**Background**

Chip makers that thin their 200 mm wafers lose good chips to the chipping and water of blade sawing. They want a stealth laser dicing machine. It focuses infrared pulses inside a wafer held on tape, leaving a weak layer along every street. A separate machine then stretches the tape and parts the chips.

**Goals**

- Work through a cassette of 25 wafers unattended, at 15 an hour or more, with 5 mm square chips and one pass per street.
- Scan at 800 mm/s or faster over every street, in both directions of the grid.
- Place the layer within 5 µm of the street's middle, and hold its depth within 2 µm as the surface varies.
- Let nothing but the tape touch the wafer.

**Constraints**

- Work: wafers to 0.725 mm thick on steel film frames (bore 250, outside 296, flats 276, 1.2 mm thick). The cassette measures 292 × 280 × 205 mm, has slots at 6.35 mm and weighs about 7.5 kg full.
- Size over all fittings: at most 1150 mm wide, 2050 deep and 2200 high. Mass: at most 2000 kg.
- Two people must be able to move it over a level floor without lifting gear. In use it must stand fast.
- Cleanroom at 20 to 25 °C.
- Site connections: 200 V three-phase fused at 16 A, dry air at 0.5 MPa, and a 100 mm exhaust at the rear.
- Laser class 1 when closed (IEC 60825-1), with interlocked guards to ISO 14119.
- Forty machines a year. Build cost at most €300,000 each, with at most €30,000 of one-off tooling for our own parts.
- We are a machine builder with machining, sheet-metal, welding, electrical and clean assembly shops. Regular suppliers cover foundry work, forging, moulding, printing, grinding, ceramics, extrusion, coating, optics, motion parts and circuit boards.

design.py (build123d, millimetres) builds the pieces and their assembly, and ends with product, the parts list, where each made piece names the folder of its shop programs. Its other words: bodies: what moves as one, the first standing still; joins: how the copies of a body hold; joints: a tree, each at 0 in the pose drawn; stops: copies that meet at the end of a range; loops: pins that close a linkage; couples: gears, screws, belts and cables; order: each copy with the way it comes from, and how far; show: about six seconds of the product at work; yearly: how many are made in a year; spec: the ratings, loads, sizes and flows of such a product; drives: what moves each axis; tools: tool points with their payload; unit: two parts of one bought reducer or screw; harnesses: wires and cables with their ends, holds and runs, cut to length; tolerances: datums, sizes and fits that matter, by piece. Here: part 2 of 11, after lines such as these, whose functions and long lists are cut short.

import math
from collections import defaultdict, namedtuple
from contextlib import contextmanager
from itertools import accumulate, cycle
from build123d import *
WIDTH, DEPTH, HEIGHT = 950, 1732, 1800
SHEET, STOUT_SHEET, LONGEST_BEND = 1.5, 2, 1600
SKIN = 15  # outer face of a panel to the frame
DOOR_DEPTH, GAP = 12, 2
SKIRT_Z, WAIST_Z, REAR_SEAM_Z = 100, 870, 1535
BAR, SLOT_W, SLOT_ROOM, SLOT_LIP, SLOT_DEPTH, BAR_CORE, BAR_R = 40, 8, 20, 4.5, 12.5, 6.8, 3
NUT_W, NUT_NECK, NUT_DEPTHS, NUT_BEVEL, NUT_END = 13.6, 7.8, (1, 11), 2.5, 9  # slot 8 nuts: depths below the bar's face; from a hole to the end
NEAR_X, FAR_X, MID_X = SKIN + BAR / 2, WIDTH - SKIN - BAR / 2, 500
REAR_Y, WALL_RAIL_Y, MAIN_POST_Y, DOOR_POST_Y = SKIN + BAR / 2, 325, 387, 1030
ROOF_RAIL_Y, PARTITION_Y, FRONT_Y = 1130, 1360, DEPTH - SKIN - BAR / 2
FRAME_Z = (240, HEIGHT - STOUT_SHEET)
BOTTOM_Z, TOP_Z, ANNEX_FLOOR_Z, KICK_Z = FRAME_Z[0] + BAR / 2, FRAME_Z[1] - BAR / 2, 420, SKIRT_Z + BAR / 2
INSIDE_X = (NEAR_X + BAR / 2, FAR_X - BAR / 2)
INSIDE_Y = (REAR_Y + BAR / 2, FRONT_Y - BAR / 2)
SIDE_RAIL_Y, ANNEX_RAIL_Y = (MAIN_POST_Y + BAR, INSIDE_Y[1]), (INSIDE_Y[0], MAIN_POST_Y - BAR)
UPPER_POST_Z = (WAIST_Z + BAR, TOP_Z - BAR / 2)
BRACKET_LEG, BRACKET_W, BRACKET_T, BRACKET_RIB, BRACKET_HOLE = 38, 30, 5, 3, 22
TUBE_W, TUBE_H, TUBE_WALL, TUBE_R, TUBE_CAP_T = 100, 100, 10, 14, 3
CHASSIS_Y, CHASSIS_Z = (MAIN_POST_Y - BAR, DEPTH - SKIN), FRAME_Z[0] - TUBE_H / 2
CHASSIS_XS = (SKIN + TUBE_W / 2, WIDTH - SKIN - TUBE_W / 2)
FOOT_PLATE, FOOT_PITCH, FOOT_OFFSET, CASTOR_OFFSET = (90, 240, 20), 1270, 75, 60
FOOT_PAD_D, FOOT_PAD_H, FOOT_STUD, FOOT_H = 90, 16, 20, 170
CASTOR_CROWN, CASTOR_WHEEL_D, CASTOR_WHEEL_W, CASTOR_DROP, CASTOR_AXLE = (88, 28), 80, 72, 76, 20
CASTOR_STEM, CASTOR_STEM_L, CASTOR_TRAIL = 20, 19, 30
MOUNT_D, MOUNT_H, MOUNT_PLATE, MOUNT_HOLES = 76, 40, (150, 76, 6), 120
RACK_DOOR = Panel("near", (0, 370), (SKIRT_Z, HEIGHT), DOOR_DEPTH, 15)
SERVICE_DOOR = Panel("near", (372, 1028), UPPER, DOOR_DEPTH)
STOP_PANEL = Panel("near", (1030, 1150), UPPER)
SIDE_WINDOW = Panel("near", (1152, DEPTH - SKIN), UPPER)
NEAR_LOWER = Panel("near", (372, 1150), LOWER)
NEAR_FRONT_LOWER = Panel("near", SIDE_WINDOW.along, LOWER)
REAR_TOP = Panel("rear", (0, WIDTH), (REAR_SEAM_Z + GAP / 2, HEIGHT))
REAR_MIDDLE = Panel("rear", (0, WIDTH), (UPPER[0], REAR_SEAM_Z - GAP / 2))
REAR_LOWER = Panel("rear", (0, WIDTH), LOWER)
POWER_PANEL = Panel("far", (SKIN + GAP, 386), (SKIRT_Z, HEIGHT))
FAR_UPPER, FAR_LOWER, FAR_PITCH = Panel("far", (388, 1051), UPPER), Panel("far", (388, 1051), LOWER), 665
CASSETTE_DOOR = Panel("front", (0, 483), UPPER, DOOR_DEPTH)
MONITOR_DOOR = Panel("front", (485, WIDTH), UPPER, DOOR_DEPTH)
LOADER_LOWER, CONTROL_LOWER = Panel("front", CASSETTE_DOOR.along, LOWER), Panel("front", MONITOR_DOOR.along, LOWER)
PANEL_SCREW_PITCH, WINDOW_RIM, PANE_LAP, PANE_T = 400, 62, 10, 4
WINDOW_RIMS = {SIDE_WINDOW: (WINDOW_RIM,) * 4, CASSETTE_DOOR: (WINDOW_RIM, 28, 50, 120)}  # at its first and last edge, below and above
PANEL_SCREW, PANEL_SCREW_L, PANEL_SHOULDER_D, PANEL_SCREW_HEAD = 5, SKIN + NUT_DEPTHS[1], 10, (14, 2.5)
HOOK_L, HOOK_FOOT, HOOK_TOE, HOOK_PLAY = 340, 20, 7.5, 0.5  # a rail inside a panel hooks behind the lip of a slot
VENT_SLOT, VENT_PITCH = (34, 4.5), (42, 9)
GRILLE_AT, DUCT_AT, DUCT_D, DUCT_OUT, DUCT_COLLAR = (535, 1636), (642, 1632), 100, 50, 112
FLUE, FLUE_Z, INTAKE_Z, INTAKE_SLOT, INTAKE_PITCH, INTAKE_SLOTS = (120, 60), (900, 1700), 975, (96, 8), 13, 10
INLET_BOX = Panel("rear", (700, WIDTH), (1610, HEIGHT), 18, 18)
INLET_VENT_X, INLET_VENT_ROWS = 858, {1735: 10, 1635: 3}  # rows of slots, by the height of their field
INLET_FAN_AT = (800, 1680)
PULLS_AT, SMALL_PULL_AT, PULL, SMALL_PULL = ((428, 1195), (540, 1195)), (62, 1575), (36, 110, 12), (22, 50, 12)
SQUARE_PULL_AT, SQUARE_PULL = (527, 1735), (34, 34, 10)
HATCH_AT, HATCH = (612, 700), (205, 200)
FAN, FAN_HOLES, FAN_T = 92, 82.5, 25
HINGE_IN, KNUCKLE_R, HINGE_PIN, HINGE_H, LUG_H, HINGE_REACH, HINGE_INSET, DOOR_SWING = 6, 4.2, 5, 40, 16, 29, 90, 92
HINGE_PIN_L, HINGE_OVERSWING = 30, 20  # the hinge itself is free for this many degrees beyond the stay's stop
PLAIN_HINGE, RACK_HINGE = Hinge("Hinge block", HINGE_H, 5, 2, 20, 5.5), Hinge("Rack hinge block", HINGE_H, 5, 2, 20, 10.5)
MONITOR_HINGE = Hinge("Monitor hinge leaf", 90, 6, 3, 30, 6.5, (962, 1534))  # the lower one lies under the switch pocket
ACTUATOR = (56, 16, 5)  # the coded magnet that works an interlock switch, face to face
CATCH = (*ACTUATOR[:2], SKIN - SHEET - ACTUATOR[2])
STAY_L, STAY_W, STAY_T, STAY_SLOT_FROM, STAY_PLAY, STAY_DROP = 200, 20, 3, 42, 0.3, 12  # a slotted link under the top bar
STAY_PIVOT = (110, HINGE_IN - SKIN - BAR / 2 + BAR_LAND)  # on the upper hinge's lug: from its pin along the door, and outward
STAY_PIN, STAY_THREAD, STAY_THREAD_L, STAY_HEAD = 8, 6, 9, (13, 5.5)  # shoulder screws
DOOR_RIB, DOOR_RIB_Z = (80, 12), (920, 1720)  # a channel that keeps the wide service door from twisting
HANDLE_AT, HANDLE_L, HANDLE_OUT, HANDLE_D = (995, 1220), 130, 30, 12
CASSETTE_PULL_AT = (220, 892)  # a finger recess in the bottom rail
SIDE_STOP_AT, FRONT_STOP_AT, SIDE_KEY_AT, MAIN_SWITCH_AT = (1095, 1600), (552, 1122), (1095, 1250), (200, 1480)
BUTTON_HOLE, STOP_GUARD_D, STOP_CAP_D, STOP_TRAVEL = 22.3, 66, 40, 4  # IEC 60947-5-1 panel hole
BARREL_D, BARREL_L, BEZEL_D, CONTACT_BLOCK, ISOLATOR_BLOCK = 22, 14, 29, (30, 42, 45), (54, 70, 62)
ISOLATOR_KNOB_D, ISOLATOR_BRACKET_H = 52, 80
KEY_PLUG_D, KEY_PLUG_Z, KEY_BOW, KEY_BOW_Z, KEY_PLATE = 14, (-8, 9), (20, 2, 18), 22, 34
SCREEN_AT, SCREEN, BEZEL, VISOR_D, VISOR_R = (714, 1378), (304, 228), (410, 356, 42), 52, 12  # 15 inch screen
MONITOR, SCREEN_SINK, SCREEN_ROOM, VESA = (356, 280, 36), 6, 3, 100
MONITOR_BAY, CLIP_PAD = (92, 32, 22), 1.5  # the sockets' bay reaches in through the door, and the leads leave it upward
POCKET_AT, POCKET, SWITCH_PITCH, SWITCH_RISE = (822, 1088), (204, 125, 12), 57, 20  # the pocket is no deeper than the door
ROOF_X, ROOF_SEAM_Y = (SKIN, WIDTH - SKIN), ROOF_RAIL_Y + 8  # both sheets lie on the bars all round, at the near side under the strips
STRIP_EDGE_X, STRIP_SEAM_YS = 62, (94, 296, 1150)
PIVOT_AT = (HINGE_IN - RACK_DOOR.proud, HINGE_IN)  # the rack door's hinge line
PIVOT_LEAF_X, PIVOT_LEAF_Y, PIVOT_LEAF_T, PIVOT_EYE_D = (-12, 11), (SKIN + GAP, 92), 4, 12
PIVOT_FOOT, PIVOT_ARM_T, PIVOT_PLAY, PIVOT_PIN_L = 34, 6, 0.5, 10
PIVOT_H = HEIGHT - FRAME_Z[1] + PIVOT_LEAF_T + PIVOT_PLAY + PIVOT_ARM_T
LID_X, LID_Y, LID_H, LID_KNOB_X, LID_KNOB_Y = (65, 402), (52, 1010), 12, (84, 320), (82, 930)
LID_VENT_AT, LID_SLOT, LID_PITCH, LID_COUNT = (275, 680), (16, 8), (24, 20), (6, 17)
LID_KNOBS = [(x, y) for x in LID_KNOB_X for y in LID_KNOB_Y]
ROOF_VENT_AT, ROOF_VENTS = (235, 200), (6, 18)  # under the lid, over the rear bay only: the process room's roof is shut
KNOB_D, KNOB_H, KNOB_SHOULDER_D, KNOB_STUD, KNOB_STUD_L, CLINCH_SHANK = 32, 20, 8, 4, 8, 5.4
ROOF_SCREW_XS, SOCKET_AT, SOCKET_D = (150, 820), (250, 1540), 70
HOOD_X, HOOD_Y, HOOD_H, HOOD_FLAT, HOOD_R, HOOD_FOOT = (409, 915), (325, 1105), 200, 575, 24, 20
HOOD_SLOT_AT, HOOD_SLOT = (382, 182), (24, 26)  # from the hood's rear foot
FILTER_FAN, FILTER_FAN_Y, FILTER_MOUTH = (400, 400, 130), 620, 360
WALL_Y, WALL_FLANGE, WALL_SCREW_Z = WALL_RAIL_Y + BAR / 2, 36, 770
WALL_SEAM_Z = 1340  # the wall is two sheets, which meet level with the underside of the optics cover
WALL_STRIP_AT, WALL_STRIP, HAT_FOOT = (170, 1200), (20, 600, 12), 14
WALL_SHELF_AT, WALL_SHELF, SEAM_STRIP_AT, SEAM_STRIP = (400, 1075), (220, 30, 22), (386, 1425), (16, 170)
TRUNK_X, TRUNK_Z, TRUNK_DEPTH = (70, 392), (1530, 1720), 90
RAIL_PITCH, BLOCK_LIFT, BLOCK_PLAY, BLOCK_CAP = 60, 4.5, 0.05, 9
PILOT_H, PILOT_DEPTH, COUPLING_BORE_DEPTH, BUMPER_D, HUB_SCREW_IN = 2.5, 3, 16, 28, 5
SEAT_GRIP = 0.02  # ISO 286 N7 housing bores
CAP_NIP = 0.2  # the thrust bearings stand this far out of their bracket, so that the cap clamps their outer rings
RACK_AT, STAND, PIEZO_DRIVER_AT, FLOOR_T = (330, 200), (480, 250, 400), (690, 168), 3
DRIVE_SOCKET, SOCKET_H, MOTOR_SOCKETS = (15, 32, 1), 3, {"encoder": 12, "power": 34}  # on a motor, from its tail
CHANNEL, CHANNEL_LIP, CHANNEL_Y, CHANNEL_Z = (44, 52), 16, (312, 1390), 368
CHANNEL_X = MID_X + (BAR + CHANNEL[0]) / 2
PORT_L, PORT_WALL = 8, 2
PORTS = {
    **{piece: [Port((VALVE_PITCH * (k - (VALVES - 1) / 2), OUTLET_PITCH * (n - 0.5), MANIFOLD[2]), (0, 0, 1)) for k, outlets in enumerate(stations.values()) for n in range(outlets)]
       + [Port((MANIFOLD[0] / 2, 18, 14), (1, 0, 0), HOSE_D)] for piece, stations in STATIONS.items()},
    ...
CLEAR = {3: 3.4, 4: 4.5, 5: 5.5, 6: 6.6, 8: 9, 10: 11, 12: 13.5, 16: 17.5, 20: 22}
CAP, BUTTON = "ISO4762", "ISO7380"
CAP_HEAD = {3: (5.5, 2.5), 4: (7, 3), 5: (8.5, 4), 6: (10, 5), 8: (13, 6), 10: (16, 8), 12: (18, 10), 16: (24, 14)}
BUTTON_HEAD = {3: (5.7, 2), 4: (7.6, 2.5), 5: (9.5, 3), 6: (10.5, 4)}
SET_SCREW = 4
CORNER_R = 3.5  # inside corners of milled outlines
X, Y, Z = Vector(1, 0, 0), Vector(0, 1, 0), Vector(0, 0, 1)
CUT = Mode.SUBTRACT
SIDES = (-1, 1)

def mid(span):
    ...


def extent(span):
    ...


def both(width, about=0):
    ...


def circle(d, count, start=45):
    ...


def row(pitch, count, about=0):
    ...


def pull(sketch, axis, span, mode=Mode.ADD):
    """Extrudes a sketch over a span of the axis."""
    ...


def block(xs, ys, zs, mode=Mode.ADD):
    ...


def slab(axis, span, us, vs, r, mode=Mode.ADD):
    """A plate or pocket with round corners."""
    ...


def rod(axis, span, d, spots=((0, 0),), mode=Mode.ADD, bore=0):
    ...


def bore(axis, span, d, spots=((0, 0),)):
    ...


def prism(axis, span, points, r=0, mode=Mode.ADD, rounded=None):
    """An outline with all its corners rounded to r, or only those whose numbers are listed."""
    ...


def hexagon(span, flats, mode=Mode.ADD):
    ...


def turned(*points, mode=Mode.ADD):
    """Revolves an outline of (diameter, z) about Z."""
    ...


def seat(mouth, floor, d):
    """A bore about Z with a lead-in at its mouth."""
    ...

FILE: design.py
def folded(axis, span, points, t=SHEET, radii=None):
    """Sheet bent along a line of points; the metal lies to its left. Inner radius t, or radii by the point's number."""
    line = [Vector(*p) for p in points]
    ways = [(b - a).normalized() for a, b in zip(line, line[1:])]
    lefts = [Z.cross(w) for w in ways]
    other = [p + (a + b) * (t / (1 + a.dot(b))) for p, a, b in zip(line, lefts[:1] + lefts, lefts + lefts[-1:])]
    with BuildSketch(mode=Mode.PRIVATE) as section:
        Polygon(*[(p.X, p.Y) for p in line + other[::-1]], align=None)
        for k in range(1, len(line) - 1):
            r = (radii or {}).get(k, t)
            outer, inner = (line[k], other[k]) if ways[k - 1].cross(ways[k]).Z > 0 else (other[k], line[k])
            fillet(section.vertices().sort_by_distance(inner)[0], r)
            fillet(section.vertices().sort_by_distance(outer)[0], r + t)
    pull(section.sketch, axis, span)


def tray(width, height, depth, t=SHEET):
    """A sheet with four flanges: its outer face is z = 0 and the flanges point to -z."""
    for axis, across, along in ((Y, width, height), (X, height, width)):
        folded(axis, both(along - 4 * t), [(across / 2, -depth), (across / 2, 0), (-across / 2, 0), (-across / 2, -depth)], t)


def vents(at, count, slot=VENT_SLOT, pitch=VENT_PITCH, axis=Z, span=(-SHEET, 0)):
    with BuildSketch(mode=Mode.PRIVATE) as field, Locations(at), GridLocations(*pitch, *count):
        SlotOverall(*slot)
    pull(field.sketch, axis, span, CUT)


HOLES = defaultdict(dict)  # piece: {(diameter, depth): {(mouth, way)}}, filled by the fastenings of the assembly


def holes(piece):
    """The clearance, counterbored and tapped holes of all fastenings that meet this piece."""
    drills = [Solid.make_cylinder(d / 2, depth, Plane(origin=mouth, z_dir=way)) for (d, depth), mouths in HOLES[piece].items() for mouth, way in sorted(mouths)]
    if drills:
        add(drills, mode=CUT)


FACES = {"rear": (Vector(0, 0, 0), X, -Y), "front": (Y * DEPTH, X, Y), "near": (Vector(0, 0, 0), Y, -X), "far": (X * WIDTH, Y, X)}


def on_panel(panel, along, z):
    """A place on the cabinet's face, in the coordinates of the panel there."""
    _, run, out = FACES[panel.face]
    return ((along - mid(panel.along)) * Z.cross(out).dot(run), z - mid(panel.z))


def panel_tray(panel):
    tray(extent(panel.along), extent(panel.z), panel.depth)
    if extent(panel.z) > LONGEST_BEND:  # a slit parts each long flange into two bends
        for u in both(extent(panel.along)):
            block(both(4 * SHEET, u), both(SHEET, WAIST_Z - mid(panel.z)), (-panel.depth, 0), CUT)


def panel_window(panel, at, size, r=3):
    u, v = on_panel(panel, *at)
    slab(Z, (-SHEET, 0), both(size[0], u), both(size[1], v), r, CUT)


def panel_hole(panel, at, d):
    bore(Z, (-SHEET, 0), d, [on_panel(panel, *at)])


def window_spans(panel):
    first, last, below, above = WINDOW_RIMS[panel]
    return (panel.along[0] + first, panel.along[1] - last), (panel.z[0] + below, panel.z[1] - above)


def daylight(panel):
    return tuple(map(extent, window_spans(panel)))


def window_at(panel):
    return tuple(map(mid, window_spans(panel)))


def eared_case(size, ear=12, t=3, r=3):
    """A bought unit's case on z = 0, with a fixing flange at both ends of x."""
    slab(Z, (0, size[2]), both(size[0]), both(size[1]), r)
    block(both(size[0] + 2 * ear), both(size[1] - 2 * r), (0, t))


def push_in_ports(piece):
    for foot, out, d in PORTS.get(piece, ()):
        with Locations(Plane(origin=foot, z_dir=out)):
            Cylinder(d / 2 + PORT_WALL, PORT_L, align=(Align.CENTER, Align.CENTER, Align.MIN))
            Cylinder(d / 3, PORT_L, align=(Align.CENTER, Align.CENTER, Align.MIN), mode=CUT)


# ======== Standard parts

def make_screw(head, size, length):
    d, key = (CAP_HEAD if head == CAP else BUTTON_HEAD)[size]
    height = size if head == CAP else 0.55 * size
    with BuildPart() as p:
        if head == CAP:
            rod(Z, (0, height), d)
        else:
            with BuildSketch(Plane.XZ):
                with BuildLine():
                    Polyline((0.6 * key, height), (0, height), (0, 0), (d / 2, 0), (d / 2, 0.15 * height))
                    RadiusArc((0.6 * key, height), (d / 2, 0.15 * height), 0.6 * d)
                make_face()
            revolve(axis=Axis.Z)
        rod(Z, (-length, 0), size)
        hexagon((0.45 * height, height), key, CUT)
    return p.part


def ring(outer, inner, height):
    with BuildPart() as p:
        rod(Z, (0, height), outer, bore=inner)
    return p.part


def o_ring(inner, cord):
    with BuildPart() as p:
        Torus((inner + cord) / 2, cord / 2)
    return p.part


def bearing_ring(inner, outer, width, which):
    shoulder = inner + 0.32 * (outer - inner)
    return ring(shoulder, inner, width) if which == "inner" else ring(outer, shoulder + 0.2, width)


def lock_nut(outer, inner, height):
    with BuildPart() as p:
        rod(Z, (0, height - 1), outer, bore=inner)
        with Locations((0, 0, height / 2)), PolarLocations(outer / 2, 4):
            Box(outer / 8, outer / 6, height, mode=CUT)
        rod(Z, (height - 1, height), inner + 4, bore=inner)  # the nose bears on the inner ring only
    return p.part


def set_screw(length):
    key = 2
    with BuildPart() as p:
        rod(Z, (-length, 0), SET_SCREW)
        hexagon((-key, 0), key, CUT)
    return p.part


def guide_rail(name, guide, length):
    waist = guide.w / 8
    with BuildPart() as p:
        block(both(guide.w), both(length), (0, guide.h))
        chamfer(p.edges().filter_by(Axis.Y).group_by(Axis.Z)[-1], 1)
        for side in SIDES:
            edge, root = side * guide.w / 2, side * (guide.w / 2 - waist)
            prism(Y, both(length), [(edge, 0.3 * guide.h), (root, 0.42 * guide.h), (root, 0.6 * guide.h), (edge, 0.72 * guide.h)], mode=CUT)
        holes(name)
    return p.part


def guide_block(name, guide):
    flank, waist = guide.w / 2 + BLOCK_PLAY, guide.w / 8
    with BuildPart() as p:
        block(both(guide.block_w), both(guide.block_l - 2 * BLOCK_CAP), (BLOCK_LIFT, guide.height))
        slab(Y, both(guide.block_l), both(guide.block_w - 1), (BLOCK_LIFT, guide.height - 1), 2)  # end caps with wipers
        rod(X, (0, guide.block_w / 2 + 3), 5, [((guide.block_l - BLOCK_CAP) / 2, guide.height - 6)])  # grease nipple
        block((-flank, flank), both(guide.block_l), (0, guide.h + BLOCK_PLAY), CUT)
        for side in SIDES:  # ball rows
            edge, root = side * flank, side * (flank - waist)
            prism(Y, both(guide.block_l), [(edge, 0.31 * guide.h), (root, 0.42 * guide.h), (root, 0.6 * guide.h), (edge, 0.72 * guide.h)])
        holes(name)
    return p.part


def motor_case(name, motor):
    with BuildPart() as p:
        slab(Z, (-motor.length, 0), both(motor.side), both(motor.side), 3)
        with Locations(*[(u * 1.3, v * 1.3, -motor.flange) for u, v in circle(motor.circle, 4)]):
            Box(0.46 * motor.side, 0.46 * motor.side, motor.length, align=(Align.CENTER, Align.CENTER, Align.MAX), mode=CUT)
        rod(Z, (0, PILOT_H), motor.pilot - 0.04)
        rod(Y, (motor.side / 2, motor.side / 2 + SOCKET_H), 16, [(0, z - motor.length) for z in MOTOR_SOCKETS.values()])
        bore(Z, (-motor.length / 2, PILOT_H), motor.shaft + 0.1)
        holes(name)
    return p.part


def motor_shaft(motor):
    with BuildPart() as p:
        rod(Z, (-motor.length / 2, motor.shaft_l), motor.shaft)
        chamfer(p.edges().sort_by(Axis.Z)[-1], 0.5)
    return p.part


# ======== Ball screw drives: z runs from the motor's face along the screw, y away from the face that they stand on

def screw_end(feed):
    """Where the thread meets the tail block."""
    kit = feed.kit
    return kit.length + kit.cap + 2 * kit.gap + feed.stroke + kit.flange + kit.block


def race_seat(kit):
    return kit.length - 2 * kit.race_w


def motor_bracket(kit, motor):
    with BuildPart() as p:
        block(both(kit.width), both(2 * kit.centre), (0, kit.length - CAP_NIP))
        chamfer(p.edges().filter_by(Axis.Z).group_by(Axis.Y)[-1], 1)
        slab(Y, (-kit.coupling / 2 - 3, kit.centre), both(kit.coupling + 7), (8, race_seat(kit) - 4), 6.5, CUT)  # room for the coupling
        bore(Z, (0, COUPLING_BORE_DEPTH), kit.coupling + 3)
        seat(0, PILOT_DEPTH, motor.pilot)
        bore(Z, (8, kit.length), kit.race - 4)
        seat(kit.length - CAP_NIP, race_seat(kit), kit.race)
        holes(f"{kit.size} motor bracket")
    return p.part


def bearing_cap(kit):
    side = kit.cap_holes + 3 * kit.small
    with BuildPart() as p:
        slab(Z, (0, kit.cap), both(side), both(side), 4)
        bore(Z, (0, kit.cap), kit.d + 2)
        bore(Z, (0, 1), kit.race - 5)
        holes(f"{kit.size} bearing cap")
    return p.part


def tail_block(kit):
    with BuildPart() as p:
        block(both(kit.width), both(2 * kit.centre), (0, kit.tail))
        chamfer(p.edges().filter_by(Axis.Z).group_by(Axis.Y)[-1], 1)
        bore(Z, (0, kit.tail), kit.d + 2)
        seat(kit.tail, kit.tail - kit.race_w - 3, kit.race)  # ISO 286 H7: the outer ring slides as the screw grows
        holes(f"{kit.size} tail block")
    return p.part


def nut_block(feed):
    kit = feed.kit
    with BuildPart() as p:
        block(both(kit.block_w), (5 - kit.centre, feed.reach), (0, kit.block))
        chamfer(p.edges().filter_by(Axis.Z).group_by(Axis.Y)[0], 3)
        seat(0, kit.block, kit.nut)
        holes(f"{kit.size} nut block")
    return p.part


def ball_screw(feed):
    kit = feed.kit
    start, neck, shoulder = feed.motor.shaft_l + 3, race_seat(kit) - kit.lock_l - 2, screw_end(feed) + kit.tail - kit.race_w - 2
    with BuildPart() as p:
        turned((0, start), (kit.end, start), (kit.end, neck), (kit.journal, neck), (kit.journal, kit.length), (kit.d, kit.length),
               (kit.d, shoulder), (kit.journal, shoulder), (kit.journal, shoulder + kit.race_w + 1), (0, shoulder + kit.race_w + 1))
    return p.part


def ball_nut(name, kit):
    with BuildPart() as p:
        with BuildSketch():
            Circle(kit.block_w / 2)
            Rectangle(kit.block_w, kit.nut + 6, mode=Mode.INTERSECT)
        extrude(amount=kit.flange)
        rod(Z, (kit.flange, kit.flange + kit.block - 2), kit.nut - 0.1)
        bore(Z, (0, kit.flange + kit.block), kit.d + 0.1)
        holes(name)
    return p.part


def coupling(kit, motor):
    with BuildPart() as p:
        rod(Z, both(kit.coupling_l), kit.coupling)
        for z in both(kit.coupling_l / 4):  # disc packs
            rod(Z, both(1.5, z), kit.coupling, bore=kit.coupling - 4, mode=CUT)
        bore(Z, (-kit.coupling_l / 2, 0), motor.shaft)
        bore(Z, (0, kit.coupling_l / 2), kit.end)
        bore(Y, (0, kit.coupling / 2), SET_SCREW, [(0, z) for z in both(kit.coupling_l - 2 * HUB_SCREW_IN)])
    return p.part


# ======== Chassis

def box_tube(length):
    slab(Y, both(length), both(TUBE_W), both(TUBE_H), TUBE_R)
    slab(Y, both(length), both(TUBE_W - 2 * TUBE_WALL), both(TUBE_H - 2 * TUBE_WALL), TUBE_R - TUBE_WALL, CUT)


def make_chassis_side_tube():
    with BuildPart() as p:
        box_tube(extent(CHASSIS_Y) - 2 * TUBE_CAP_T)
        bore(Z, (-TUBE_H / 2, 0), CLEAR[FOOT_STUD], [(0, y) for y in both(FOOT_PITCH)])
        holes("Chassis side tube")
    return p.part


def make_chassis_cross_tube():
    with BuildPart() as p:
        box_tube(extent(CHASSIS_XS) - TUBE_W)
        holes("Chassis cross tube")
    return p.part


def make_tube_cap():
    """It lies back from the tube's faces by room for its weld."""
    with BuildPart() as p:
        slab(Z, (0, TUBE_CAP_T), both(TUBE_W - 2 * TUBE_CAP_T), both(TUBE_H - 2 * TUBE_CAP_T), TUBE_R - TUBE_CAP_T)
    return p.part


def make_foot_plate():
    with BuildPart() as p:
        slab(Z, (0, FOOT_PLATE[2]), both(FOOT_PLATE[0]), both(FOOT_PLATE[1]), 8)
        holes("Foot plate")
    return p.part


def make_foot_pad():
    with BuildPart() as p:
        turned((0, 0), (FOOT_PAD_D, 0), (FOOT_PAD_D, FOOT_PAD_H / 2), (FOOT_PAD_D / 2, FOOT_PAD_H), (0, FOOT_PAD_H))
    return p.part


def make_foot_stud():
    with BuildPart() as p:
        rod(Z, (FOOT_PAD_H, FOOT_H), FOOT_STUD)
        hexagon((FOOT_PAD_H, FOOT_PAD_H + 12), 24)
    return p.part


def make_foot_nut():
    flats, height = 30, 18
    with BuildPart() as p:
        hexagon((0, height), flats)
        bore(Z, (0, height), FOOT_STUD)
    return p.part


def make_castor_fork():
    cheek = 5
    with BuildPart() as p:
        rod(Z, (-CASTOR_CROWN[1], 0), CASTOR_CROWN[0])
        rod(Z, (0, CASTOR_STEM_L), CASTOR_STEM)
        for x in both(CASTOR_WHEEL_W + cheek + 1):
            slab(X, both(cheek, x), (-CASTOR_TRAIL - 15, 15), (-CASTOR_DROP - 13, 4 - CASTOR_CROWN[1]), 10)  # turns below the panels' edges
        rod(X, both(CASTOR_WHEEL_W + 4 * cheek), CASTOR_AXLE, [(-CASTOR_TRAIL, -CASTOR_DROP)])
    return p.part


def make_castor_wheel():
    with BuildPart() as p:
        rod(X, both(CASTOR_WHEEL_W), CASTOR_WHEEL_D)
        fillet(p.edges().filter_by(GeomType.CIRCLE), 4)
        rod(X, both(2), CASTOR_WHEEL_D, bore=2 * CASTOR_AXLE, mode=CUT)  # between the twin treads
        bore(X, both(CASTOR_WHEEL_W), CASTOR_AXLE + 0.1)
    return p.part


def make_isolator():
    with BuildPart() as p:
        slab(Z, (0, MOUNT_PLATE[2]), both(MOUNT_PLATE[0]), both(MOUNT_PLATE[1]), 20)
        rod(Z, (0, MOUNT_H), MOUNT_D - 2)
        holes("Isolator")
    return p.part


# ======== Frame

# name: the axis that it runs along, its span there, its place on the other two axes, and the axis of its wide side if it is a double bar
Bar = namedtuple("Bar", "axis span at wide", defaults=(None,))
BARS = {
    "Near rear post": Bar(Z, (SKIRT_Z, FRAME_Z[1]), (NEAR_X, REAR_Y)),
    "Far rear post": Bar(Z, (SKIRT_Z, FRAME_Z[1]), (FAR_X, REAR_Y)),
    "Near main post": Bar(Z, (FRAME_Z[0], UPPER_POST_Z[1]), (NEAR_X, MAIN_POST_Y), Y),
    "Far main post": Bar(Z, (FRAME_Z[0], UPPER_POST_Z[1]), (FAR_X, MAIN_POST_Y), Y),
    "Near front post": Bar(Z, FRAME_Z, (NEAR_X, FRONT_Y)),
    "Far front post": Bar(Z, FRAME_Z, (FAR_X, FRONT_Y)),
    "Door post": Bar(Z, UPPER_POST_Z, (NEAR_X, DOOR_POST_Y), Y),
    "Middle post": Bar(Z, UPPER_POST_Z, (MID_X, FRONT_Y)),
    "Inner post": Bar(Z, (BOTTOM_Z + BAR / 2, UPPER_POST_Z[1]), (MID_X, PARTITION_Y)),
    "Near top bar": Bar(Y, INSIDE_Y, (NEAR_X, TOP_Z)),
    "Far top bar": Bar(Y, INSIDE_Y, (FAR_X, TOP_Z)),
    "Near waist bar": Bar(Y, SIDE_RAIL_Y, (NEAR_X, WAIST_Z), Z),
    "Far waist bar": Bar(Y, SIDE_RAIL_Y, (FAR_X, WAIST_Z), Z),
    "Near bottom bar": Bar(Y, SIDE_RAIL_Y, (NEAR_X, BOTTOM_Z)),
    "Far bottom bar": Bar(Y, SIDE_RAIL_Y, (FAR_X, BOTTOM_Z)),
    "Near floor bar": Bar(Y, ANNEX_RAIL_Y, (NEAR_X, ANNEX_FLOOR_Z)),
    "Far floor bar": Bar(Y, ANNEX_RAIL_Y, (FAR_X, ANNEX_FLOOR_Z)),
    "Rear kick bar": Bar(X, INSIDE_X, (REAR_Y, KICK_Z)),
    "Rear floor bar": Bar(X, INSIDE_X, (REAR_Y, ANNEX_FLOOR_Z)),
    "Annex bar": Bar(X, INSIDE_X, (WALL_RAIL_Y - 2 * BAR, ANNEX_FLOOR_Z)),
    "Rear waist bar": Bar(X, INSIDE_X, (REAR_Y, WAIST_Z), Z),
    "Rear seam bar": Bar(X, INSIDE_X, (REAR_Y, REAR_SEAM_Z), Z),
    "Rear top bar": Bar(X, INSIDE_X, (REAR_Y, TOP_Z)),
    "Wall top bar": Bar(X, INSIDE_X, (WALL_RAIL_Y, TOP_Z)),
    "Roof bar": Bar(X, INSIDE_X, (ROOF_RAIL_Y, TOP_Z)),
    "Partition top bar": Bar(X, INSIDE_X, (PARTITION_Y, TOP_Z)),
    "Partition bottom bar": Bar(X, INSIDE_X, (PARTITION_Y, BOTTOM_Z)),
    "Front top bar": Bar(X, INSIDE_X, (FRONT_Y, TOP_Z)),
    "Front waist bar": Bar(X, INSIDE_X, (FRONT_Y, WAIST_Z), Z),
    "Front bottom bar": Bar(X, INSIDE_X, (FRONT_Y, BOTTOM_Z)),
}
ALIKE = {  # a piece, and the bars that it serves as
    "Cross bar": ("Rear kick bar", "Rear floor bar", "Annex bar", "Rear top bar"),
    "Double cross bar": ("Rear waist bar", "Rear seam bar"),
    "Roof bar": ("Roof bar", "Wall top bar"),
    "Partition bar": ("Partition top bar", "Partition bottom bar"),
    "Bottom bar": ("Near bottom bar", "Far bottom bar"),
    "Floor bar": ("Near floor bar", "Far floor bar"),
    "Front post": ("Near front post", "Far front post"),
    "Main post": ("Near main post", "Far main post"),
}
TURNED_OVER = ("Partition bottom bar", "Far floor bar")


def bar_of(piece):
    return BARS[ALIKE.get(piece, [piece])[0]]


def bar_section(piece):
    """Slot 8 profile, 40 x 40 or 40 x 80."""
    cells = 1 if bar_of(piece).wide is None else 2
    half = [(SLOT_W / 2, 0), (SLOT_W / 2, -SLOT_LIP), (SLOT_ROOM / 2, -SLOT_LIP), (SLOT_ROOM / 2, -SLOT_LIP - 2), (SLOT_W / 2, -SLOT_DEPTH)]
    mouths = [Pos(x, side * BAR / 2) * Rot(0, 0, 90 - 90 * side) for x in row(BAR, cells) for side in SIDES]
    mouths += [Pos(side * cells * BAR / 2, 0) * Rot(0, 0, -90 * side) for side in SIDES]
    with BuildSketch(mode=Mode.PRIVATE) as section:
        RectangleRounded(cells * BAR, BAR, BAR_R)
        with Locations(*mouths):
            Polygon(*[(-u, v) for u, v in half], *half[::-1], align=None, mode=CUT)
        with GridLocations(BAR, BAR, cells, 1):
            Circle(BAR_CORE / 2, mode=CUT)
        if cells == 2:
            RectangleRounded(14, 30, BAR_R, mode=CUT)
    return section.sketch


def frame_bar(name):
    with BuildPart() as p:
        extrude(bar_section(name), amount=extent(bar_of(name).span))
        holes(name)
    return p.part


NUT_SPANS = {}  # piece: from its first hole to its last, filled by the fastenings of the assembly


def make_slot_nut(name):
    """The bar's face is z = 0, and its slot runs along x."""
    top, foot = NUT_DEPTHS
    half = [(NUT_NECK / 2, -top), (NUT_NECK / 2, -SLOT_LIP), (NUT_W / 2, -SLOT_LIP), (NUT_W / 2, NUT_BEVEL - foot), (NUT_W / 2 - NUT_BEVEL, -foot)]
    with BuildPart() as p:
        prism(X, both(NUT_SPANS[name] + 2 * NUT_END), [(-u, v) for u, v in half] + half[::-1])
        holes(name)
    return p.part


def make_near_rear_post():
    return frame_bar("Near rear post")


def make_far_rear_post():
    return frame_bar("Far rear post")


def make_main_post():
    return frame_bar("Main post")


def make_front_post():
    return frame_bar("Front post")


def make_door_post():
    return frame_bar("Door post")


def make_middle_post():
    return frame_bar("Middle post")


def make_inner_post():
    return frame_bar("Inner post")


def make_near_top_bar():
    return frame_bar("Near top bar")


def make_far_top_bar():
    return frame_bar("Far top bar")


def make_near_waist_bar():
    return frame_bar("Near waist bar")


def make_far_waist_bar():
    return frame_bar("Far waist bar")


def make_bottom_bar():
    return frame_bar("Bottom bar")


def make_floor_bar():
    return frame_bar("Floor bar")


def make_cross_bar():
    return frame_bar("Cross bar")


def make_double_cross_bar():
    return frame_bar("Double cross bar")


def make_roof_bar():
    return frame_bar("Roof bar")


def make_partition_bar():
    return frame_bar("Partition bar")


def make_front_top_bar():
    return frame_bar("Front top bar")


def make_front_waist_bar():
    return frame_bar("Front waist bar")


def make_front_bottom_bar():
    return frame_bar("Front bottom bar")


def make_corner_bracket():
    leg, t = BRACKET_LEG, BRACKET_T
    with BuildPart() as p:
        prism(Y, both(BRACKET_W), [(0, 0), (leg, 0), (leg, t), (t, leg), (0, leg)])
        block((t, leg), both(BRACKET_W - 2 * BRACKET_RIB), (t, leg), CUT)
        holes("Corner bracket")
    return p.part


# ======== Panels and doors

def plain_panel(name, panel):
    with BuildPart() as p:
        panel_tray(panel)
        holes(name)
    return p.part


def window_frame(name, panel, pull_at=None):
    with BuildPart() as p:
        panel_tray(panel)
        panel_window(panel, window_at(panel), daylight(panel), 8)
        if pull_at:
            panel_window(panel, pull_at, SMALL_PULL[1::-1])
        holes(name)
    return p.part


def pane(size):
    with BuildPart() as p:
        slab(Z, (-PANE_T, 0), both(size[0] + 2 * PANE_LAP), both(size[1] + 2 * PANE_LAP), 8)
    return p.part


def flat_sheet(name, width, height, t=SHEET):
    with BuildPart() as p:
        slab(Z, (0, t), both(width), both(height), 2)
        holes(name)
    return p.part


def make_panel_screw():
    """Its shoulder seats on the lips of the bar's slot, so that it comes tight without dishing the panel."""
    head_d, head_h = PANEL_SCREW_HEAD
    with BuildPart() as p:
        rod(Z, (0, head_h), head_d)
        fillet(p.edges().sort_by(Axis.Z)[-1], head_h / 2)
        rod(Z, (-SKIN, 0), PANEL_SHOULDER_D)
        rod(Z, (-PANEL_SCREW_L, 0), PANEL_SCREW)
        hexagon((-1, head_h), CAP_HEAD[PANEL_SCREW][1], CUT)
    return p.part


def make_hook_rail():
    """The panel's outer face is z = 0 and the slot's middle y = 0; the toe points to -y."""
    web, back = HOOK_PLAY + SHEET - SLOT_W / 2, -SKIN - SLOT_LIP - HOOK_PLAY - SHEET
    with BuildPart() as p:
        folded(X, both(HOOK_L), [(web + HOOK_FOOT, -2 * SHEET), (web, -2 * SHEET), (web, back), (web - HOOK_TOE, back)][::-1])
    return p.part


def make_near_lower_panel():
    return plain_panel("Near lower panel", NEAR_LOWER)


def make_near_front_lower_panel():
    return plain_panel("Near front lower panel", NEAR_FRONT_LOWER)


def make_far_upper_panel():
    return plain_panel("Far upper panel", FAR_UPPER)


def make_loader_lower_panel():
    return plain_panel("Loader lower panel", LOADER_LOWER)


def make_service_door():
    return plain_panel("Service door", SERVICE_DOOR)


def make_side_window_frame():
    return window_frame("Side window frame", SIDE_WINDOW)


def make_side_window():
    return pane(daylight(SIDE_WINDOW))


def make_cassette_door():
    return window_frame("Cassette door", CASSETTE_DOOR, CASSETTE_PULL_AT)


def make_cassette_door_window():
    return pane(daylight(CASSETTE_DOOR))


def make_hatch():
    return flat_sheet("Hatch", *HATCH)


def make_far_lower_panel():
    vent_at, count = (FAR_LOWER.along[0] + 310, 330), (22, 3)
    with BuildPart() as p:
        panel_tray(FAR_LOWER)
        with BuildSketch(), Locations(on_panel(FAR_LOWER, *vent_at)), GridLocations(*VENT_PITCH[::-1], *count):
            SlotOverall(*VENT_SLOT, rotation=90)
        extrude(amount=-SHEET, mode=CUT)
        holes("Far lower panel")
    return p.part


def make_control_lower_panel():
    with BuildPart() as p:
        panel_tray(CONTROL_LOWER)
        panel_window(CONTROL_LOWER, HATCH_AT, [side - 36 for side in HATCH])
        holes("Control lower panel")
    return p.part


def make_power_panel():
    with BuildPart() as p:
        panel_tray(POWER_PANEL)
        for z in (560, 1690):
            vents(on_panel(POWER_PANEL, mid(POWER_PANEL.along), z), (3, 10))
        panel_hole(POWER_PANEL, MAIN_SWITCH_AT, ISOLATOR_KNOB_D + 2 * GAP)  # the panel lifts off over the knob
        holes("Power panel")
    return p.part


def make_stop_panel():
    with BuildPart() as p:
        panel_tray(STOP_PANEL)
        for at in (SIDE_STOP_AT, SIDE_KEY_AT):
            panel_hole(STOP_PANEL, at, BUTTON_HOLE)
        holes("Stop panel")
    return p.part


def make_rear_top_panel():
    with BuildPart() as p:
        panel_tray(REAR_TOP)
        vents(on_panel(REAR_TOP, *GRILLE_AT), (2, 12))
        panel_hole(REAR_TOP, DUCT_AT, DUCT_D + 2)
        panel_hole(REAR_TOP, INLET_FAN_AT, FAN - 4)
        panel_window(REAR_TOP, SMALL_PULL_AT, SMALL_PULL)
        holes("Rear top panel")
    return p.part


def make_inlet_box():
    with BuildPart() as p:
        panel_tray(INLET_BOX)
        for z, rows in INLET_VENT_ROWS.items():
            vents(on_panel(INLET_BOX, INLET_VENT_X, z), (2, rows))
    return p.part


def make_rear_middle_panel():
    with BuildPart() as p:
        panel_tray(REAR_MIDDLE)
        for at in PULLS_AT:
            panel_window(REAR_MIDDLE, at, PULL)
        holes("Rear middle panel")
    return p.part


def make_rear_lower_panel():
    with BuildPart() as p:
        panel_tray(REAR_LOWER)
        vents(on_panel(REAR_LOWER, RACK_AT[0], 620), (5, 16))  # the chiller's outlet
        holes("Rear lower panel")
    return p.part

def make_rack_door():
    with BuildPart() as p:
        panel_tray(RACK_DOOR)
        vents(on_panel(RACK_DOOR, RACK_AT[1], 290), (2, 14))
    return p.part


def make_monitor_door():
    with BuildPart() as p:
        panel_tray(MONITOR_DOOR)
        panel_window(MONITOR_DOOR, POCKET_AT, [side - 2 * SHEET for side in POCKET])
        panel_window(MONITOR_DOOR, (SCREEN_AT[0], SCREEN_AT[1] + VESA), (VESA, 40), 8)  # for the monitor's sockets
        panel_window(MONITOR_DOOR, SQUARE_PULL_AT, SQUARE_PULL)
        panel_hole(MONITOR_DOOR, FRONT_STOP_AT, BUTTON_HOLE)
        holes("Monitor door")
    return p.part


def make_switch_pocket():
    with BuildPart() as p:
        tray(*POCKET)
        bore(Z, (-SHEET, 0), BUTTON_HOLE, [(u, SWITCH_RISE) for u in row(SWITCH_PITCH, 3)])
    return p.part


def make_monitor_housing():
    with BuildPart() as p:
        tray(*BEZEL)
        slab(Z, (-SHEET, 0), both(MONITOR[0] + GAP), both(MONITOR[1] + GAP), 4, CUT)
    return p.part


def make_monitor_visor():
    with BuildPart() as p:
        slab(Z, (0, BEZEL[2] + 8), both(BEZEL[0]), both(VISOR_D), 16)
        fillet(p.edges().group_by(Axis.Z)[-1], VISOR_R)
        holes("Monitor visor")
    return p.part


def make_monitor():
    with BuildPart() as p:
        slab(Z, (0, MONITOR[2]), both(MONITOR[0]), both(MONITOR[1]), 4)
        block(both(SCREEN[0] + SCREEN_ROOM), both(SCREEN[1] + SCREEN_ROOM), (MONITOR[2] - SCREEN_SINK, MONITOR[2]), CUT)
        slab(Z, (-MONITOR_BAY[2], 0), both(MONITOR_BAY[0]), both(MONITOR_BAY[1], VESA), 6)
        holes("Monitor")
    return p.part


def make_monitor_screen():
    with BuildPart() as p:
        block(both(SCREEN[0]), both(SCREEN[1]), (0, 2))
    return p.part


def hinge_section(proud=0):
    """The arm's back slopes away from the knuckle, clear of the open door's flange."""
    neck, foot, seat_y, slope = 12, HINGE_REACH + 9, HINGE_IN - SKIN - proud, math.radians(HINGE_OVERSWING)
    root = (KNUCKLE_R * math.sin(slope), -KNUCKLE_R * math.cos(slope))
    throat = (neck, root[1] + (neck - root[0]) * math.tan(slope))
    with BuildSketch(mode=Mode.PRIVATE) as section:
        Polygon(root, throat, (neck, seat_y), (foot, seat_y), (foot, KNUCKLE_R), (0, KNUCKLE_R), align=None)
        fillet(section.vertices().sort_by_distance(throat)[0], 4.5)
        Circle(KNUCKLE_R)
    return section.sketch


def hinge_block(hinge, proud=0):
    with BuildPart() as p:
        pull(hinge_section(proud), Z, both(hinge.h))
        bore(Z, (-hinge.h / 2, min(hinge.h, HINGE_H) - hinge.h / 2), HINGE_PIN - SEAT_GRIP)
        holes(hinge.piece)
    return p.part


def make_hinge_block():
    return hinge_block(PLAIN_HINGE)


def make_rack_hinge_block():
    return hinge_block(RACK_HINGE, RACK_DOOR.proud)


def make_monitor_hinge_leaf():
    return hinge_block(MONITOR_HINGE)


def make_hinge_lug():
    face = HINGE_IN - SHEET
    with BuildPart() as p:
        rod(Z, both(LUG_H), 2 * KNUCKLE_R)
        prism(Z, both(LUG_H), [(0, -KNUCKLE_R), (HINGE_REACH, -KNUCKLE_R), (HINGE_REACH, face), (KNUCKLE_R, face), (0, KNUCKLE_R)])
        bore(Z, both(LUG_H), HINGE_PIN + 0.2)
    return p.part


def make_stay_lug():
    """The upper hinge's lug runs on to an ear for the stay, so that the stay's pull and the hinge's push meet in one bar."""
    face, (ear_x, ear_y), ear_r = HINGE_IN - SHEET, STAY_PIVOT, STAY_W / 2
    with BuildPart() as p:
        rod(Z, both(LUG_H), 2 * KNUCKLE_R)
        prism(Z, both(LUG_H), [(0, -KNUCKLE_R), (ear_x - ear_r, -KNUCKLE_R), (ear_x - ear_r, ear_y), (ear_x + ear_r, ear_y), (ear_x + ear_r, face),
                               (KNUCKLE_R, face), (0, KNUCKLE_R)], 6, rounded=[1])
        rod(Z, both(LUG_H), STAY_W, [STAY_PIVOT])
        bore(Z, both(LUG_H), HINGE_PIN + 0.2)
        holes("Stay lug")
    return p.part


def make_door_stay():
    """Its eye is the origin; the far end of its slot meets the pin in the frame and stops the door."""
    slot = (STAY_SLOT_FROM - STAY_PIN / 2, STAY_L + STAY_PIN / 2)
    with BuildPart() as p:
        with BuildSketch():
            with Locations((slot[1] / 2, 0)):
                SlotCenterToCenter(slot[1], STAY_W)
            Circle((STAY_PIN + STAY_PLAY) / 2, mode=CUT)
            with Locations((mid(slot), 0)):
                SlotOverall(extent(slot), STAY_PIN + STAY_PLAY, mode=CUT)
        extrude(amount=STAY_T)
    return p.part


def shoulder_screw(length):
    """Its shoulder stands on z = 0."""
    top = length + STAY_HEAD[1]
    with BuildPart() as p:
        rod(Z, (-STAY_THREAD_L, 0), STAY_THREAD)
        rod(Z, (0, length), STAY_PIN)
        rod(Z, (length, top), STAY_HEAD[0])
        hexagon((top - 3, top), 4, CUT)
    return p.part


def make_stay_pin():
    return shoulder_screw(STAY_DROP)


def make_stay_pivot():
    return shoulder_screw(STAY_T + 1)


def make_door_rib():
    """Its toes stand on z = 0."""
    side, depth = DOOR_RIB[0] / 2, DOOR_RIB[1]
    with BuildPart() as p:
        folded(Y, both(extent(DOOR_RIB_Z)), [(side, 0), (side, depth), (-side, depth), (-side, 0)])
    return p.part


def dowel(d, length):
    with BuildPart() as p:
        rod(Z, (0, length), d)
        chamfer(p.edges().filter_by(GeomType.CIRCLE), 0.1 * d)
    return p.part


def make_hinge_pin():
    return dowel(HINGE_PIN, HINGE_PIN_L)


def drilled_block(name, size, r=2):
    with BuildPart() as p:
        slab(Z, (0, size[2]), both(size[0]), both(size[1]), r)
        holes(name)
    return p.part


def eared_unit(name, size):
    with BuildPart() as p:
        eared_case(size)
        holes(name)
    return p.part


def make_door_switch():
    return drilled_block("Door switch", CATCH)


def make_switch_actuator():
    return drilled_block("Switch actuator", ACTUATOR)


def make_door_switch_packer():
    return drilled_block("Door switch packer", (*CATCH[:2], RACK_DOOR.proud))


def make_door_handle():
    with BuildPart() as p:
        with BuildLine(Plane.YZ) as bow:
            FilletPolyline((-HANDLE_L / 2, 0), (-HANDLE_L / 2, HANDLE_OUT), (HANDLE_L / 2, HANDLE_OUT), (HANDLE_L / 2, 0), radius=HANDLE_D)
        with BuildSketch(), Locations((0, -HANDLE_L / 2)):
            Circle(HANDLE_D / 2)
        sweep(path=bow.line)
        holes("Door handle")
    return p.part


def flush_pull(size):
    rim, wall, barb, play = 4, 1.5, 0.6, 0.2
    width, height = size[0] - play, size[1] - play
    with BuildPart() as p:
        slab(Z, (0, 2), both(width + 2 * rim), both(height + 2 * rim), 5)
        slab(Z, (-size[2], 0), both(width), both(height), 3)
        for side in SIDES:
            prism(Y, both(height / 3), [(side * width / 2, -SHEET), (side * (width / 2 + barb), -SHEET), (side * width / 2, -SHEET - 4)])
        slab(Z, (wall - size[2], 2), both(width - 2 * wall), both(height - 2 * wall), 2, CUT)
    return p.part


def make_flush_pull():
    return flush_pull(PULL)


def make_small_flush_pull():
    return flush_pull(SMALL_PULL)


def make_square_flush_pull():
    return flush_pull(SQUARE_PULL)


def make_fan():
    with BuildPart() as p:
        slab(Z, (0, FAN_T), both(FAN), both(FAN), 4)
        rod(Z, (0, FAN_T), FAN - 4, bore=0.4 * FAN, mode=CUT)
        with Locations((0, 0, FAN_T / 2)), PolarLocations(FAN / 3, 7):
            Box(FAN / 3 - 2, 18, 1.5, rotation=(40, 0, 0))
        holes("Fan")
    return p.part


# ======== Buttons: z = 0 is the panel's face

def button_barrel():
    rod(Z, (-BARREL_L, 0), BARREL_D)


def make_stop_button_collar():
    d, height, wire = STOP_GUARD_D, 34, 4
    with BuildPart() as p:
        turned((0, 0), (d, 0), (d, 2), (28, 2), (28, 12), (0, 12))
        rod(Z, (0, height - 1), wire - 1, circle(d - wire, 2, 90))  # the guard ring on its two posts
        rod(Z, (height - wire, height), d, bore=d - 2 * wire)
        button_barrel()
        bore(Z, (-STOP_TRAVEL, 12), 14.2)
    return p.part


def make_stop_button():
    with BuildPart() as p:
        rod(Z, (12 + STOP_TRAVEL, 30), STOP_CAP_D)
        fillet(p.edges().sort_by(Axis.Z)[-1], 5)
        rod(Z, (0, 20), 14)
    return p.part


def bezel_ring():
    rod(Z, (0, 7), BEZEL_D)
    button_barrel()


def make_key_switch():
    with BuildPart() as p:
        bezel_ring()
        slab(Z, (0, 3), both(KEY_PLATE), both(KEY_PLATE), 3)  # square escutcheon
        rod(Z, (7, 11), 19)
        block(both(2), both(10), (4, 11), CUT)
    return p.part


def make_start_key_switch():
    with BuildPart() as p:
        bezel_ring()
        bore(Z, KEY_PLUG_Z, KEY_PLUG_D + 0.2)
    return p.part


def make_start_key():
    """The key in the plug of its lock."""
    width, t, length = KEY_BOW
    with BuildPart() as p:
        rod(Z, KEY_PLUG_Z, KEY_PLUG_D)
        block(both(t), both(width / 2), (KEY_PLUG_Z[1], KEY_PLUG_Z[1] + length))
        slab(X, both(t), both(width), both(length, KEY_BOW_Z), 6)
        bore(X, both(t), 4, [(0, KEY_BOW_Z + length / 4)])
    return p.part


def make_pilot_lamp():
    with BuildPart() as p:
        bezel_ring()
        rod(Z, (7, 13), 23)
        fillet(p.edges().sort_by(Axis.Z)[-1], 5)
    return p.part


def make_push_button():
    with BuildPart() as p:
        bezel_ring()
        rod(Z, (5, 7), 24, bore=22, mode=CUT)
    return p.part


def make_isolator_handle():
    with BuildPart() as p:
        slab(Z, (0, 6), both(64), both(64), 6)
        button_barrel()
        bore(Z, (-8, 6), 12.2)
    return p.part


def make_isolator_knob():
    with BuildPart() as p:
        rod(Z, (-8, 6), 12)
        rod(Z, (6, 16), ISOLATOR_KNOB_D)
        slab(Z, (16, 34), both(14), both(50), 5)
    return p.part


def switch_body(size):
    with BuildPart() as p:
        slab(Z, (-size[2], 0), both(size[0]), both(size[1]), 2)
        for side in SIDES:  # terminal steps
            block(both(size[0]), (side * size[1] / 4, side * size[1] / 2), (-size[2], 12 - size[2]), CUT)
        bore(Z, (-BARREL_L, 0), BARREL_D)
    return p.part


def make_contact_block():
    return switch_body(CONTACT_BLOCK)


def make_isolator_switch():
    return switch_body(ISOLATOR_BLOCK)


# ======== Roof

REAR_ROOF_Y, FRONT_ROOF_Y = (SKIN, ROOF_SEAM_Y - GAP / 2), (ROOF_SEAM_Y + GAP / 2, DEPTH - SKIN)
DARK_STRIP_X, DARK_STRIP_Y, FRONT_STRIP_Y = (SKIN, STRIP_EDGE_X), (STRIP_SEAM_YS[1] + GAP / 2, STRIP_SEAM_YS[2] - GAP / 2), (STRIP_SEAM_YS[2] + GAP / 2, DEPTH - SKIN)
PALE_STRIP_X, PALE_STRIP_Y = (0, STRIP_EDGE_X), (STRIP_SEAM_YS[0] + GAP, STRIP_SEAM_YS[1] - GAP / 2)


def make_rear_roof():
    """Its origin is the cabinet's near rear corner."""
    (x0, x1), (y0, y1), notch = ROOF_X, REAR_ROOF_Y, SKIN + BAR + GAP
    with BuildPart() as p:
        prism(Z, (0, STOUT_SHEET), [(notch, y0), (x1, y0), (x1, y1), (x0, y1), (x0, notch), (notch, notch)], 2)
        vents(ROOF_VENT_AT, ROOF_VENTS, span=(0, STOUT_SHEET))
        slab(Z, (0, STOUT_SHEET), both(FILTER_MOUTH, mid(HOOD_X)), both(FILTER_MOUTH, FILTER_FAN_Y), 10, CUT)
        bore(Z, (0, STOUT_SHEET), CLINCH_SHANK, LID_KNOBS)
        holes("Rear roof")
    return p.part


def make_front_roof():
    return flat_sheet("Front roof", extent(ROOF_X), extent(FRONT_ROOF_Y), STOUT_SHEET)


def make_front_roof_strip():
    return flat_sheet("Front roof strip", extent(DARK_STRIP_X), extent(FRONT_STRIP_Y), STOUT_SHEET)


def make_dark_roof_strip():
    return flat_sheet("Dark roof strip", extent(DARK_STRIP_X), extent(DARK_STRIP_Y), STOUT_SHEET)


def make_pale_roof_strip():
    return flat_sheet("Pale roof strip", extent(PALE_STRIP_X), extent(PALE_STRIP_Y), STOUT_SHEET)


def make_pivot_leaf():
    """It lies on the rack door's top edge. Its origin is the cabinet's near rear corner."""
    (x0, x1), (y0, y1), (eye_x, eye_y), r = PIVOT_LEAF_X, PIVOT_LEAF_Y, PIVOT_AT, PIVOT_EYE_D / 2
    with BuildPart() as p:
        prism(Z, (0, PIVOT_LEAF_T), [(eye_x - r, eye_y), (eye_x + r, eye_y), (eye_x + r, y0), (x1, y0), (x1, y1), (x0, y1), (x0, y0 + r), (eye_x - r, y0)], 2, rounded=[2, 3, 4, 5])
        rod(Z, (0, PIVOT_LEAF_T), PIVOT_EYE_D, [PIVOT_AT])
        bore(Z, (0, PIVOT_LEAF_T), HINGE_PIN + 0.3, [PIVOT_AT])
    return p.part


def make_pivot_bracket():
    """Its foot stands on the corner post's end, and its arm holds the pin over the door's leaf."""
    eye_x, eye_y, half, r = PIVOT_AT[0] - NEAR_X, PIVOT_AT[1] - REAR_Y, PIVOT_FOOT / 2, PIVOT_EYE_D / 2
    with BuildPart() as p:
        prism(Z, (PIVOT_H - PIVOT_ARM_T, PIVOT_H), [(half, half), (-half, half), (-half, eye_y + r + 4), (eye_x - r, eye_y + r + 4), (eye_x - r, eye_y - r),
                                                    (-half, eye_y - r), (0, -half), (half, -half)], CORNER_R + 1)
        slab(Z, (0, PIVOT_H), both(PIVOT_FOOT), both(PIVOT_FOOT), CORNER_R + 1)
        bore(Z, (0, PIVOT_H), HINGE_PIN - SEAT_GRIP, [(eye_x, eye_y)])
        holes("Pivot bracket")
    return p.part


def make_pivot_pin():
    return dowel(HINGE_PIN, PIVOT_PIN_L)


def make_roof_lid():
    vent_at, *knobs = [(x - mid(LID_X), y - mid(LID_Y)) for x, y in (LID_VENT_AT, *LID_KNOBS)]
    with BuildPart() as p:
        tray(extent(LID_X), extent(LID_Y), LID_H)
        vents(vent_at, LID_COUNT, LID_SLOT, LID_PITCH)
        bore(Z, (-SHEET, 0), CLEAR[KNOB_SHOULDER_D], knobs)
    return p.part


def make_lid_knob():
    """Its shoulder seats on the roof, so that it comes tight without dishing the lid."""
    with BuildPart() as p:
        with BuildSketch(Plane.XY.offset(KNOB_H / 2)) as star:
            Circle(KNOB_D / 2)
            with PolarLocations(0.62 * KNOB_D, 4):
                Circle(KNOB_D / 4, mode=CUT)
            fillet(star.vertices().filter_by(lambda v: abs(v.Y) > 1), 2)
        extrude(amount=KNOB_H / 2)
        rod(Z, (0, KNOB_H / 2), KNOB_D / 2)
        rod(Z, (-LID_H, 0), KNOB_SHOULDER_D)
        rod(Z, (-LID_H - KNOB_STUD_L, 0), KNOB_STUD)
    return p.part


def make_clinch_nut():
    with BuildPart() as p:
        turned((KNOB_STUD, -0.9), (CLINCH_SHANK, -0.9), (CLINCH_SHANK, 0), (7.9, 0), (7.9, 2), (KNOB_STUD, 2))
    return p.part


def make_lamp_socket():
    with BuildPart() as p:
        turned((0, 0), (SOCKET_D, 0), (SOCKET_D, 4), (SOCKET_D - 30, 4), (SOCKET_D - 32, 16), (0, 16))
        holes("Lamp socket")
    return p.part


def make_hood():
    length, t = extent(HOOD_Y), SHEET
    slope = Vector(0, length - HOOD_FLAT, t - HOOD_H)
    inlet = Plane(origin=Vector(0, HOOD_FLAT, HOOD_H) + slope / 2, x_dir=X, z_dir=X.cross(slope))
    with BuildPart() as p:
        folded(X, both(extent(HOOD_X) - 2 * t), [(length + HOOD_FOOT, t), (length, t), (HOOD_FLAT, HOOD_H), (0, HOOD_H), (0, t), (-HOOD_FOOT, t)], radii={2: HOOD_R, 3: HOOD_R})
        with BuildSketch(inlet), GridLocations(VENT_PITCH[0], 2 * VENT_PITCH[1], 10, 10):  # air inlet
            SlotOverall(VENT_SLOT[0], 2 * VENT_SLOT[1])
        extrude(amount=-t, mode=CUT)
        holes("Hood")
    return p.part


def make_hood_side():
    with BuildPart() as p:
        with BuildSketch(Plane.YZ) as side:
            Polygon((0, 0), (extent(HOOD_Y), 0), (extent(HOOD_Y), SHEET), (HOOD_FLAT, HOOD_H), (0, HOOD_H), align=None)
            fillet(side.vertices().group_by(Axis.Y)[-1], HOOD_R + SHEET)
            with Locations(HOOD_SLOT_AT):
                RectangleRounded(*HOOD_SLOT, 3, mode=CUT)
        extrude(amount=SHEET / 2, both=True)
    return p.part


def make_filter_fan():
    with BuildPart() as p:
        eared_case(FILTER_FAN)
        rod(Z, (FILTER_FAN[2] - 20, FILTER_FAN[2]), 190, bore=70, mode=CUT)
        holes("Filter fan")
    return p.part


# ======== Walls of the process room

def wall_sheet(low, high):
    x0, x1 = both(extent(INSIDE_X))
    folded(Z, (low - FRAME_Z[0], high - FRAME_Z[0]), [(x0, WALL_FLANGE), (x0, 0), (x1, 0), (x1, WALL_FLANGE)])


def make_rear_wall():
    with BuildPart() as p:
        wall_sheet(FRAME_Z[0], WALL_SEAM_Z)
        vents((DUCT_AT[0] - WIDTH / 2, INTAKE_Z - FRAME_Z[0]), (1, INTAKE_SLOTS), INTAKE_SLOT, (1, INTAKE_PITCH), Y, (0, SHEET))
        slab(Y, (0, SHEET), both(CHANNEL[0] + 1, CHANNEL_X - WIDTH / 2), (CHANNEL_Z - FRAME_Z[0], CHANNEL_Z + CHANNEL[1] + 1 - FRAME_Z[0]), 1, CUT)
        holes("Rear wall")
    return p.part


def make_upper_rear_wall():
    with BuildPart() as p:
        wall_sheet(WALL_SEAM_Z, FRAME_Z[1])
        holes("Upper rear wall")
    return p.part


def hat(axis, span, width, height, foot, t=SHEET):
    """A hat section that stands on the plane v = 0 of its sketch."""
    u = width / 2
    folded(axis, span, [(u + foot, t), (u, t), (u, height), (-u, height), (-u, t), (-u - foot, t)], t)


def make_wall_stiffener():
    with BuildPart() as p:
        hat(Y, both(WALL_STRIP[1]), WALL_STRIP[0], WALL_STRIP[2], HAT_FOOT)
    return p.part


def make_cable_trunk():
    with BuildPart() as p:
        hat(X, both(extent(TRUNK_X)), extent(TRUNK_Z), TRUNK_DEPTH, HAT_FOOT)
        holes("Cable trunk")
    return p.part


def make_seam_strip():
    return flat_sheet("Seam strip", *SEAM_STRIP)
